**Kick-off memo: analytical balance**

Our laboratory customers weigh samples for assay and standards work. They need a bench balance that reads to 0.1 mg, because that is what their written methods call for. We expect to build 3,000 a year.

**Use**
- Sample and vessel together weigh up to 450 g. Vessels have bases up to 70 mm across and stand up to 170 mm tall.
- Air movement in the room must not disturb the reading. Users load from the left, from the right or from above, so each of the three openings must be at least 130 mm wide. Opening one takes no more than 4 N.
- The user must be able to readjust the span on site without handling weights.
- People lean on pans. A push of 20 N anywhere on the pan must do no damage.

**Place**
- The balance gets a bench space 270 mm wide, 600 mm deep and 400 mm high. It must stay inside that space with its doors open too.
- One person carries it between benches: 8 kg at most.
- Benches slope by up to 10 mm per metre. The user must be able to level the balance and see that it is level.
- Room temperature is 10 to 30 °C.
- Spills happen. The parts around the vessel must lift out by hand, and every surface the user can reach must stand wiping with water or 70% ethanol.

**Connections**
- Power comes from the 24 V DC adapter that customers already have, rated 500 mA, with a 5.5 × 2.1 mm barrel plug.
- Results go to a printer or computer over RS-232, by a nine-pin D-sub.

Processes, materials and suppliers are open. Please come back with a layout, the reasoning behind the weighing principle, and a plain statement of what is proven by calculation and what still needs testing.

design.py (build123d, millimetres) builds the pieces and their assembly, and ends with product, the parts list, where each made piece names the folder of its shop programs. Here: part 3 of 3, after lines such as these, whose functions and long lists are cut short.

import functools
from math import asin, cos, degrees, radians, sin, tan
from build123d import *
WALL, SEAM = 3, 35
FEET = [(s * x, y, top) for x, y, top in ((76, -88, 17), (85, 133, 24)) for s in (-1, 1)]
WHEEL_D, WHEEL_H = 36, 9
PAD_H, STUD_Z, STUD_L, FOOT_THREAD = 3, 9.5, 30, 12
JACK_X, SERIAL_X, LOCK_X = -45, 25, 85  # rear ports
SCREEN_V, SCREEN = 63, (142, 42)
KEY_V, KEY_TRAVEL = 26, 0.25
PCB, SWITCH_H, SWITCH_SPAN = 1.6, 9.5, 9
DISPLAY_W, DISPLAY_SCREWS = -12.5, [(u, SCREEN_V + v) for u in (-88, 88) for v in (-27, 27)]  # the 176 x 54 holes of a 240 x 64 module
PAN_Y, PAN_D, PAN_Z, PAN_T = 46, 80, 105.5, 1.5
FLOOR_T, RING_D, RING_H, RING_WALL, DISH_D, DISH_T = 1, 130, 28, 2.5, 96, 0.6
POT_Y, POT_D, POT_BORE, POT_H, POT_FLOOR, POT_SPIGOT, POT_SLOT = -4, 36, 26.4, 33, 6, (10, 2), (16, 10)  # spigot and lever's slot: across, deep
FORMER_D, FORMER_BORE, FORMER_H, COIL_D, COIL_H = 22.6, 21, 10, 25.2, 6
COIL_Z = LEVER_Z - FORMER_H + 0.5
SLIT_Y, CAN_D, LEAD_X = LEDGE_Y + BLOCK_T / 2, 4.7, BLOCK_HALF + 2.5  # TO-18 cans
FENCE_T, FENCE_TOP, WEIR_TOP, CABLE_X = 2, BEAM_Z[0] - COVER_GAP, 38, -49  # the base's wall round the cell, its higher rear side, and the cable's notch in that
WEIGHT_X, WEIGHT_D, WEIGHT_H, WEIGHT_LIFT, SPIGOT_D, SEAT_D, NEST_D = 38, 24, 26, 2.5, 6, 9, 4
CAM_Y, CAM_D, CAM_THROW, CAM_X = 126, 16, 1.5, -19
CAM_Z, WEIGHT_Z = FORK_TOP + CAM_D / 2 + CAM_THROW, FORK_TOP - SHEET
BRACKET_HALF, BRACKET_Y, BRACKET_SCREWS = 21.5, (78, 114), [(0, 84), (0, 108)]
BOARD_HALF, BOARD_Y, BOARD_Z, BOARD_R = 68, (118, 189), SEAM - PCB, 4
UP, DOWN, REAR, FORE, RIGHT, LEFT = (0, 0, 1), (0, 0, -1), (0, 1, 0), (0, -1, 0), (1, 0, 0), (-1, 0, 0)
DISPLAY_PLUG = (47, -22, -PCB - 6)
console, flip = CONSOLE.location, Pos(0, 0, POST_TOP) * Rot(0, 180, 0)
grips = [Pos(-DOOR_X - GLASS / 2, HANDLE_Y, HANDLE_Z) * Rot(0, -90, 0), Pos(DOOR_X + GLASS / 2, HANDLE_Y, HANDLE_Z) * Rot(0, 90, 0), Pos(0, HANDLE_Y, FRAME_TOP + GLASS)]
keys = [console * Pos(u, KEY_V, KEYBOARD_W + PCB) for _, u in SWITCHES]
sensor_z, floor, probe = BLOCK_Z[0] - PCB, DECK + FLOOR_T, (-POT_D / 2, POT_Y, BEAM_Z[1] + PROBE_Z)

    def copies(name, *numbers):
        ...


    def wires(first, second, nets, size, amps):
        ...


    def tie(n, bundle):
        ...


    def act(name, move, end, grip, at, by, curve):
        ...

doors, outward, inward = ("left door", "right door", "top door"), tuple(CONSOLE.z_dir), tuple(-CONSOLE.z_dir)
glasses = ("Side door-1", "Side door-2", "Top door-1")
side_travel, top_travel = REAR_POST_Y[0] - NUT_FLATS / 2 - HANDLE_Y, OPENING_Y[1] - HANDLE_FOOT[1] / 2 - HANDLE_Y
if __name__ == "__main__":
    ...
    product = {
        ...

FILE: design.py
        "harnesses": [
            {"name": "Coil leads", "after": "Stop screw-1",  # the winding's own enamelled ends, in a free bow that hardly loads the lever
             "ends": {"coil": {"on": "Coil-1", "by": "lead", "at": [5, POT_Y - 11.3, COIL_Z + COIL_H], "out": [0.3, -0.7, 0.65], "row": [0.9, 0.4, 0], "pitch": 0.8}, "pads": {"board": "Sensor board-1", "ref": "J2"}},
             "runs": [["coil", 40, [6.5, -20, 60.5], [12, -24, 61], [21, -32, 60], "pads"]], "wires": wires("coil", "pads", "COIL_A COIL_B", "AWG38", 0.03)},
            {"name": "Thermistor leads", "after": "Pot screw-1",
             "ends": {"probe": {"on": "Thermistor-1", "by": "lead", "at": list(probe), "out": list(LEFT), "row": list(REAR), "pitch": 0.8}, "pads": {"board": "Sensor board-1", "ref": "J3"}},
             "runs": [["probe", 50, [-28, -12, 42], [-25, -26, 58], "pads"]], "wires": wires("probe", "pads", "NTC GND", "AWG32", 0.001)},
            {"name": "Cell", "after": "@cell",
             "ends": {"cell": {"board": "Sensor board-1", "ref": "J1"}, "main": {"board": "Main board-1", "ref": "J3"}}, "holds": {"t1": tie(1, 2.4), "t2": tie(2, 2.4)},
             "runs": [["cell", 65, [-47, SLIT_Y, 42], [CABLE_X, -28, 20], "t1", 42, "t2", 100, [CABLE_X, 58, WEIR_TOP - 3], [CABLE_X, 72, WEIR_TOP - 2.5], "main"]],
             "wires": wires("cell", "main", "+5VA GND PD NTC COIL_A COIL_B", "AWG28", 0.03)},
            {"name": "Motor", "after": "Fork pin-1",
             "ends": {"motor": {"on": "Gearmotor-1", "by": "solder", "at": [-BRACKET_HALF - 27, CAM_Y, CAM_Z], "out": list(LEFT), "row": list(FORE), "pitch": 8}, "main": {"board": "Main board-1", "ref": "J6"}},
             "runs": [{"via": ["motor", 50, [-64, 130, 58], [-63, 143, 58], "main"], "cover": "twisted"}], "wires": wires("motor", "main", "+5V MOTOR_N", "AWG28", 0.1)},
            {"name": "Console", "after": "Cover screw-4",
             "ends": {"lcd": {"on": "Display-1", "by": "JST PH 8", "at": list((console * Pos(0, SCREEN_V, DISPLAY_W) * Pos(DISPLAY_PLUG)).position), "out": list(inward), "row": list(RIGHT)},
                      "keys": {"board": "Key board-1", "ref": "J1"}, "main lcd": {"board": "Main board-1", "ref": "J4"}, "main keys": {"board": "Main board-1", "ref": "J5"}},
             "holds": {"front": {"at": [62, -70, 25], "along": [1, 1, 0]}, "t3": tie(3, 3.8), "t4": tie(4, 3.8), "t5": tie(5, 3.8)},
             "runs": [["lcd", 95, [30, -98, 30], "front"], ["keys", 128, [0, -120, 22], [25, -90, 20], "front"],
                      {"via": ["front", 56, [78, -52, 24], "t3", 67, "t4", 70, [74, 62, 15], [66, 72, 15], [52, 74, 15], "t5"], "cover": "ties"}, ["t5", 45, "main lcd"], ["t5", 48, "main keys"]],
             "wires": wires("lcd", "main lcd", "+5V GND SCK MOSI LCD_CS LCD_A0 LCD_RST LCD_LIGHT", "AWG28", 0.1) + wires("keys", "main keys", "KEY1 KEY2 KEY3 KEY4 KEY5 +5V GND", "AWG28", 0.01)}],
        "spec": {
            "size": [224, 374, 338], "grams": 7000, "volts": 24, "watts": 12, "range_c": [10, 30],
            "wetted": ["Pan-1", "Spill dish-1", "Draft ring-1", "Floor plate-1"], "meets": ["water", "ethanol"], "loads": [{"on": "Pan-1", "newtons": 5}],
            "work": [{"drive": "cam", "by": "motor", "out": "weight 1", "travel": WEIGHT_LIFT, "newtons": 2, "rated": 200}],
            "acts": [
                act("level foot", "foot 3", 720, "Foot wheel-3", (FEET[2][0] - WHEEL_D / 2, FEET[2][1], PAD_H + WHEEL_H / 2), [["Foot bolt-3", "Base-1"], "the pad's friction on the bench"], [[0, 0], [5, 55], [20, 40], [720, 40]]),
                {"act": "plug in", "mate": "barrel plug 5.5 x 2.1", "from": 0, "to": 9, "at": [JACK_X, BOARD_Y[1] + 4.5, SEAM + 6.5], "hold": "Housing-1", "by": ["the jack's contact spring"],
                 "curve": [[0, 0], [3, 2], [5, 9], [8.5, 6], [9, 15]], "source": "usual values"},
                # The finger presses the embossed film, and the film the button
                act("key press", "button 5", KEY_TRAVEL, "Key button-5", (keys[4] * Pos(0, 0, SWITCH_H)).position, ["the bought switch's snap dome", "the embossed film"], [[0, 0.6], [0.15, 3], [0.22, 2.4], [KEY_TRAVEL, 3.5]]),
                *[act(f"slide {doors[n]}", doors[n], travel, f"Handle-{n + 1}", (grips[n] * Pos(0, 1, 12)).position, [[glasses[n], track] for track in tracks],
                      [[0, 0], [0.5, 1.3 * drag], [3, drag], [0.7 * travel, drag], [travel, overhung]])
                  for n, (travel, tracks, drag, overhung) in enumerate([*[(side_travel, copies("Door glide", k, k + 2), 0.5, 1.9) for k in (1, 2)], (top_travel, ["Top frame-1"], 0.9, 2.3)])],
                {"act": "lift", "mate": "beaker 100 ml", "from": 0, "to": 30, "at": [0, PAN_Y, PAN_Z + PAN_T], "hold": "Housing-1", "by": ["its weight"], "curve": [[0, 0], [0.5, 0.5], [30, 0.5]], "source": "worked"},
                act("lift ring", "ring", 40, "Draft ring-1", (RING_D / 2 - 1, PAN_Y, floor + RING_H - 5), ["its weight"], [[0, 0], [0.5, 0.75], [40, 0.75]]),
                act("lift pan", "pan", 40, "Pan-1", (PAN_D / 2 - 1, PAN_Y, PAN_Z + PAN_T), ["its weight"], [[0, 0], [0.5, 0.4], [40, 0.35]])]},
    }
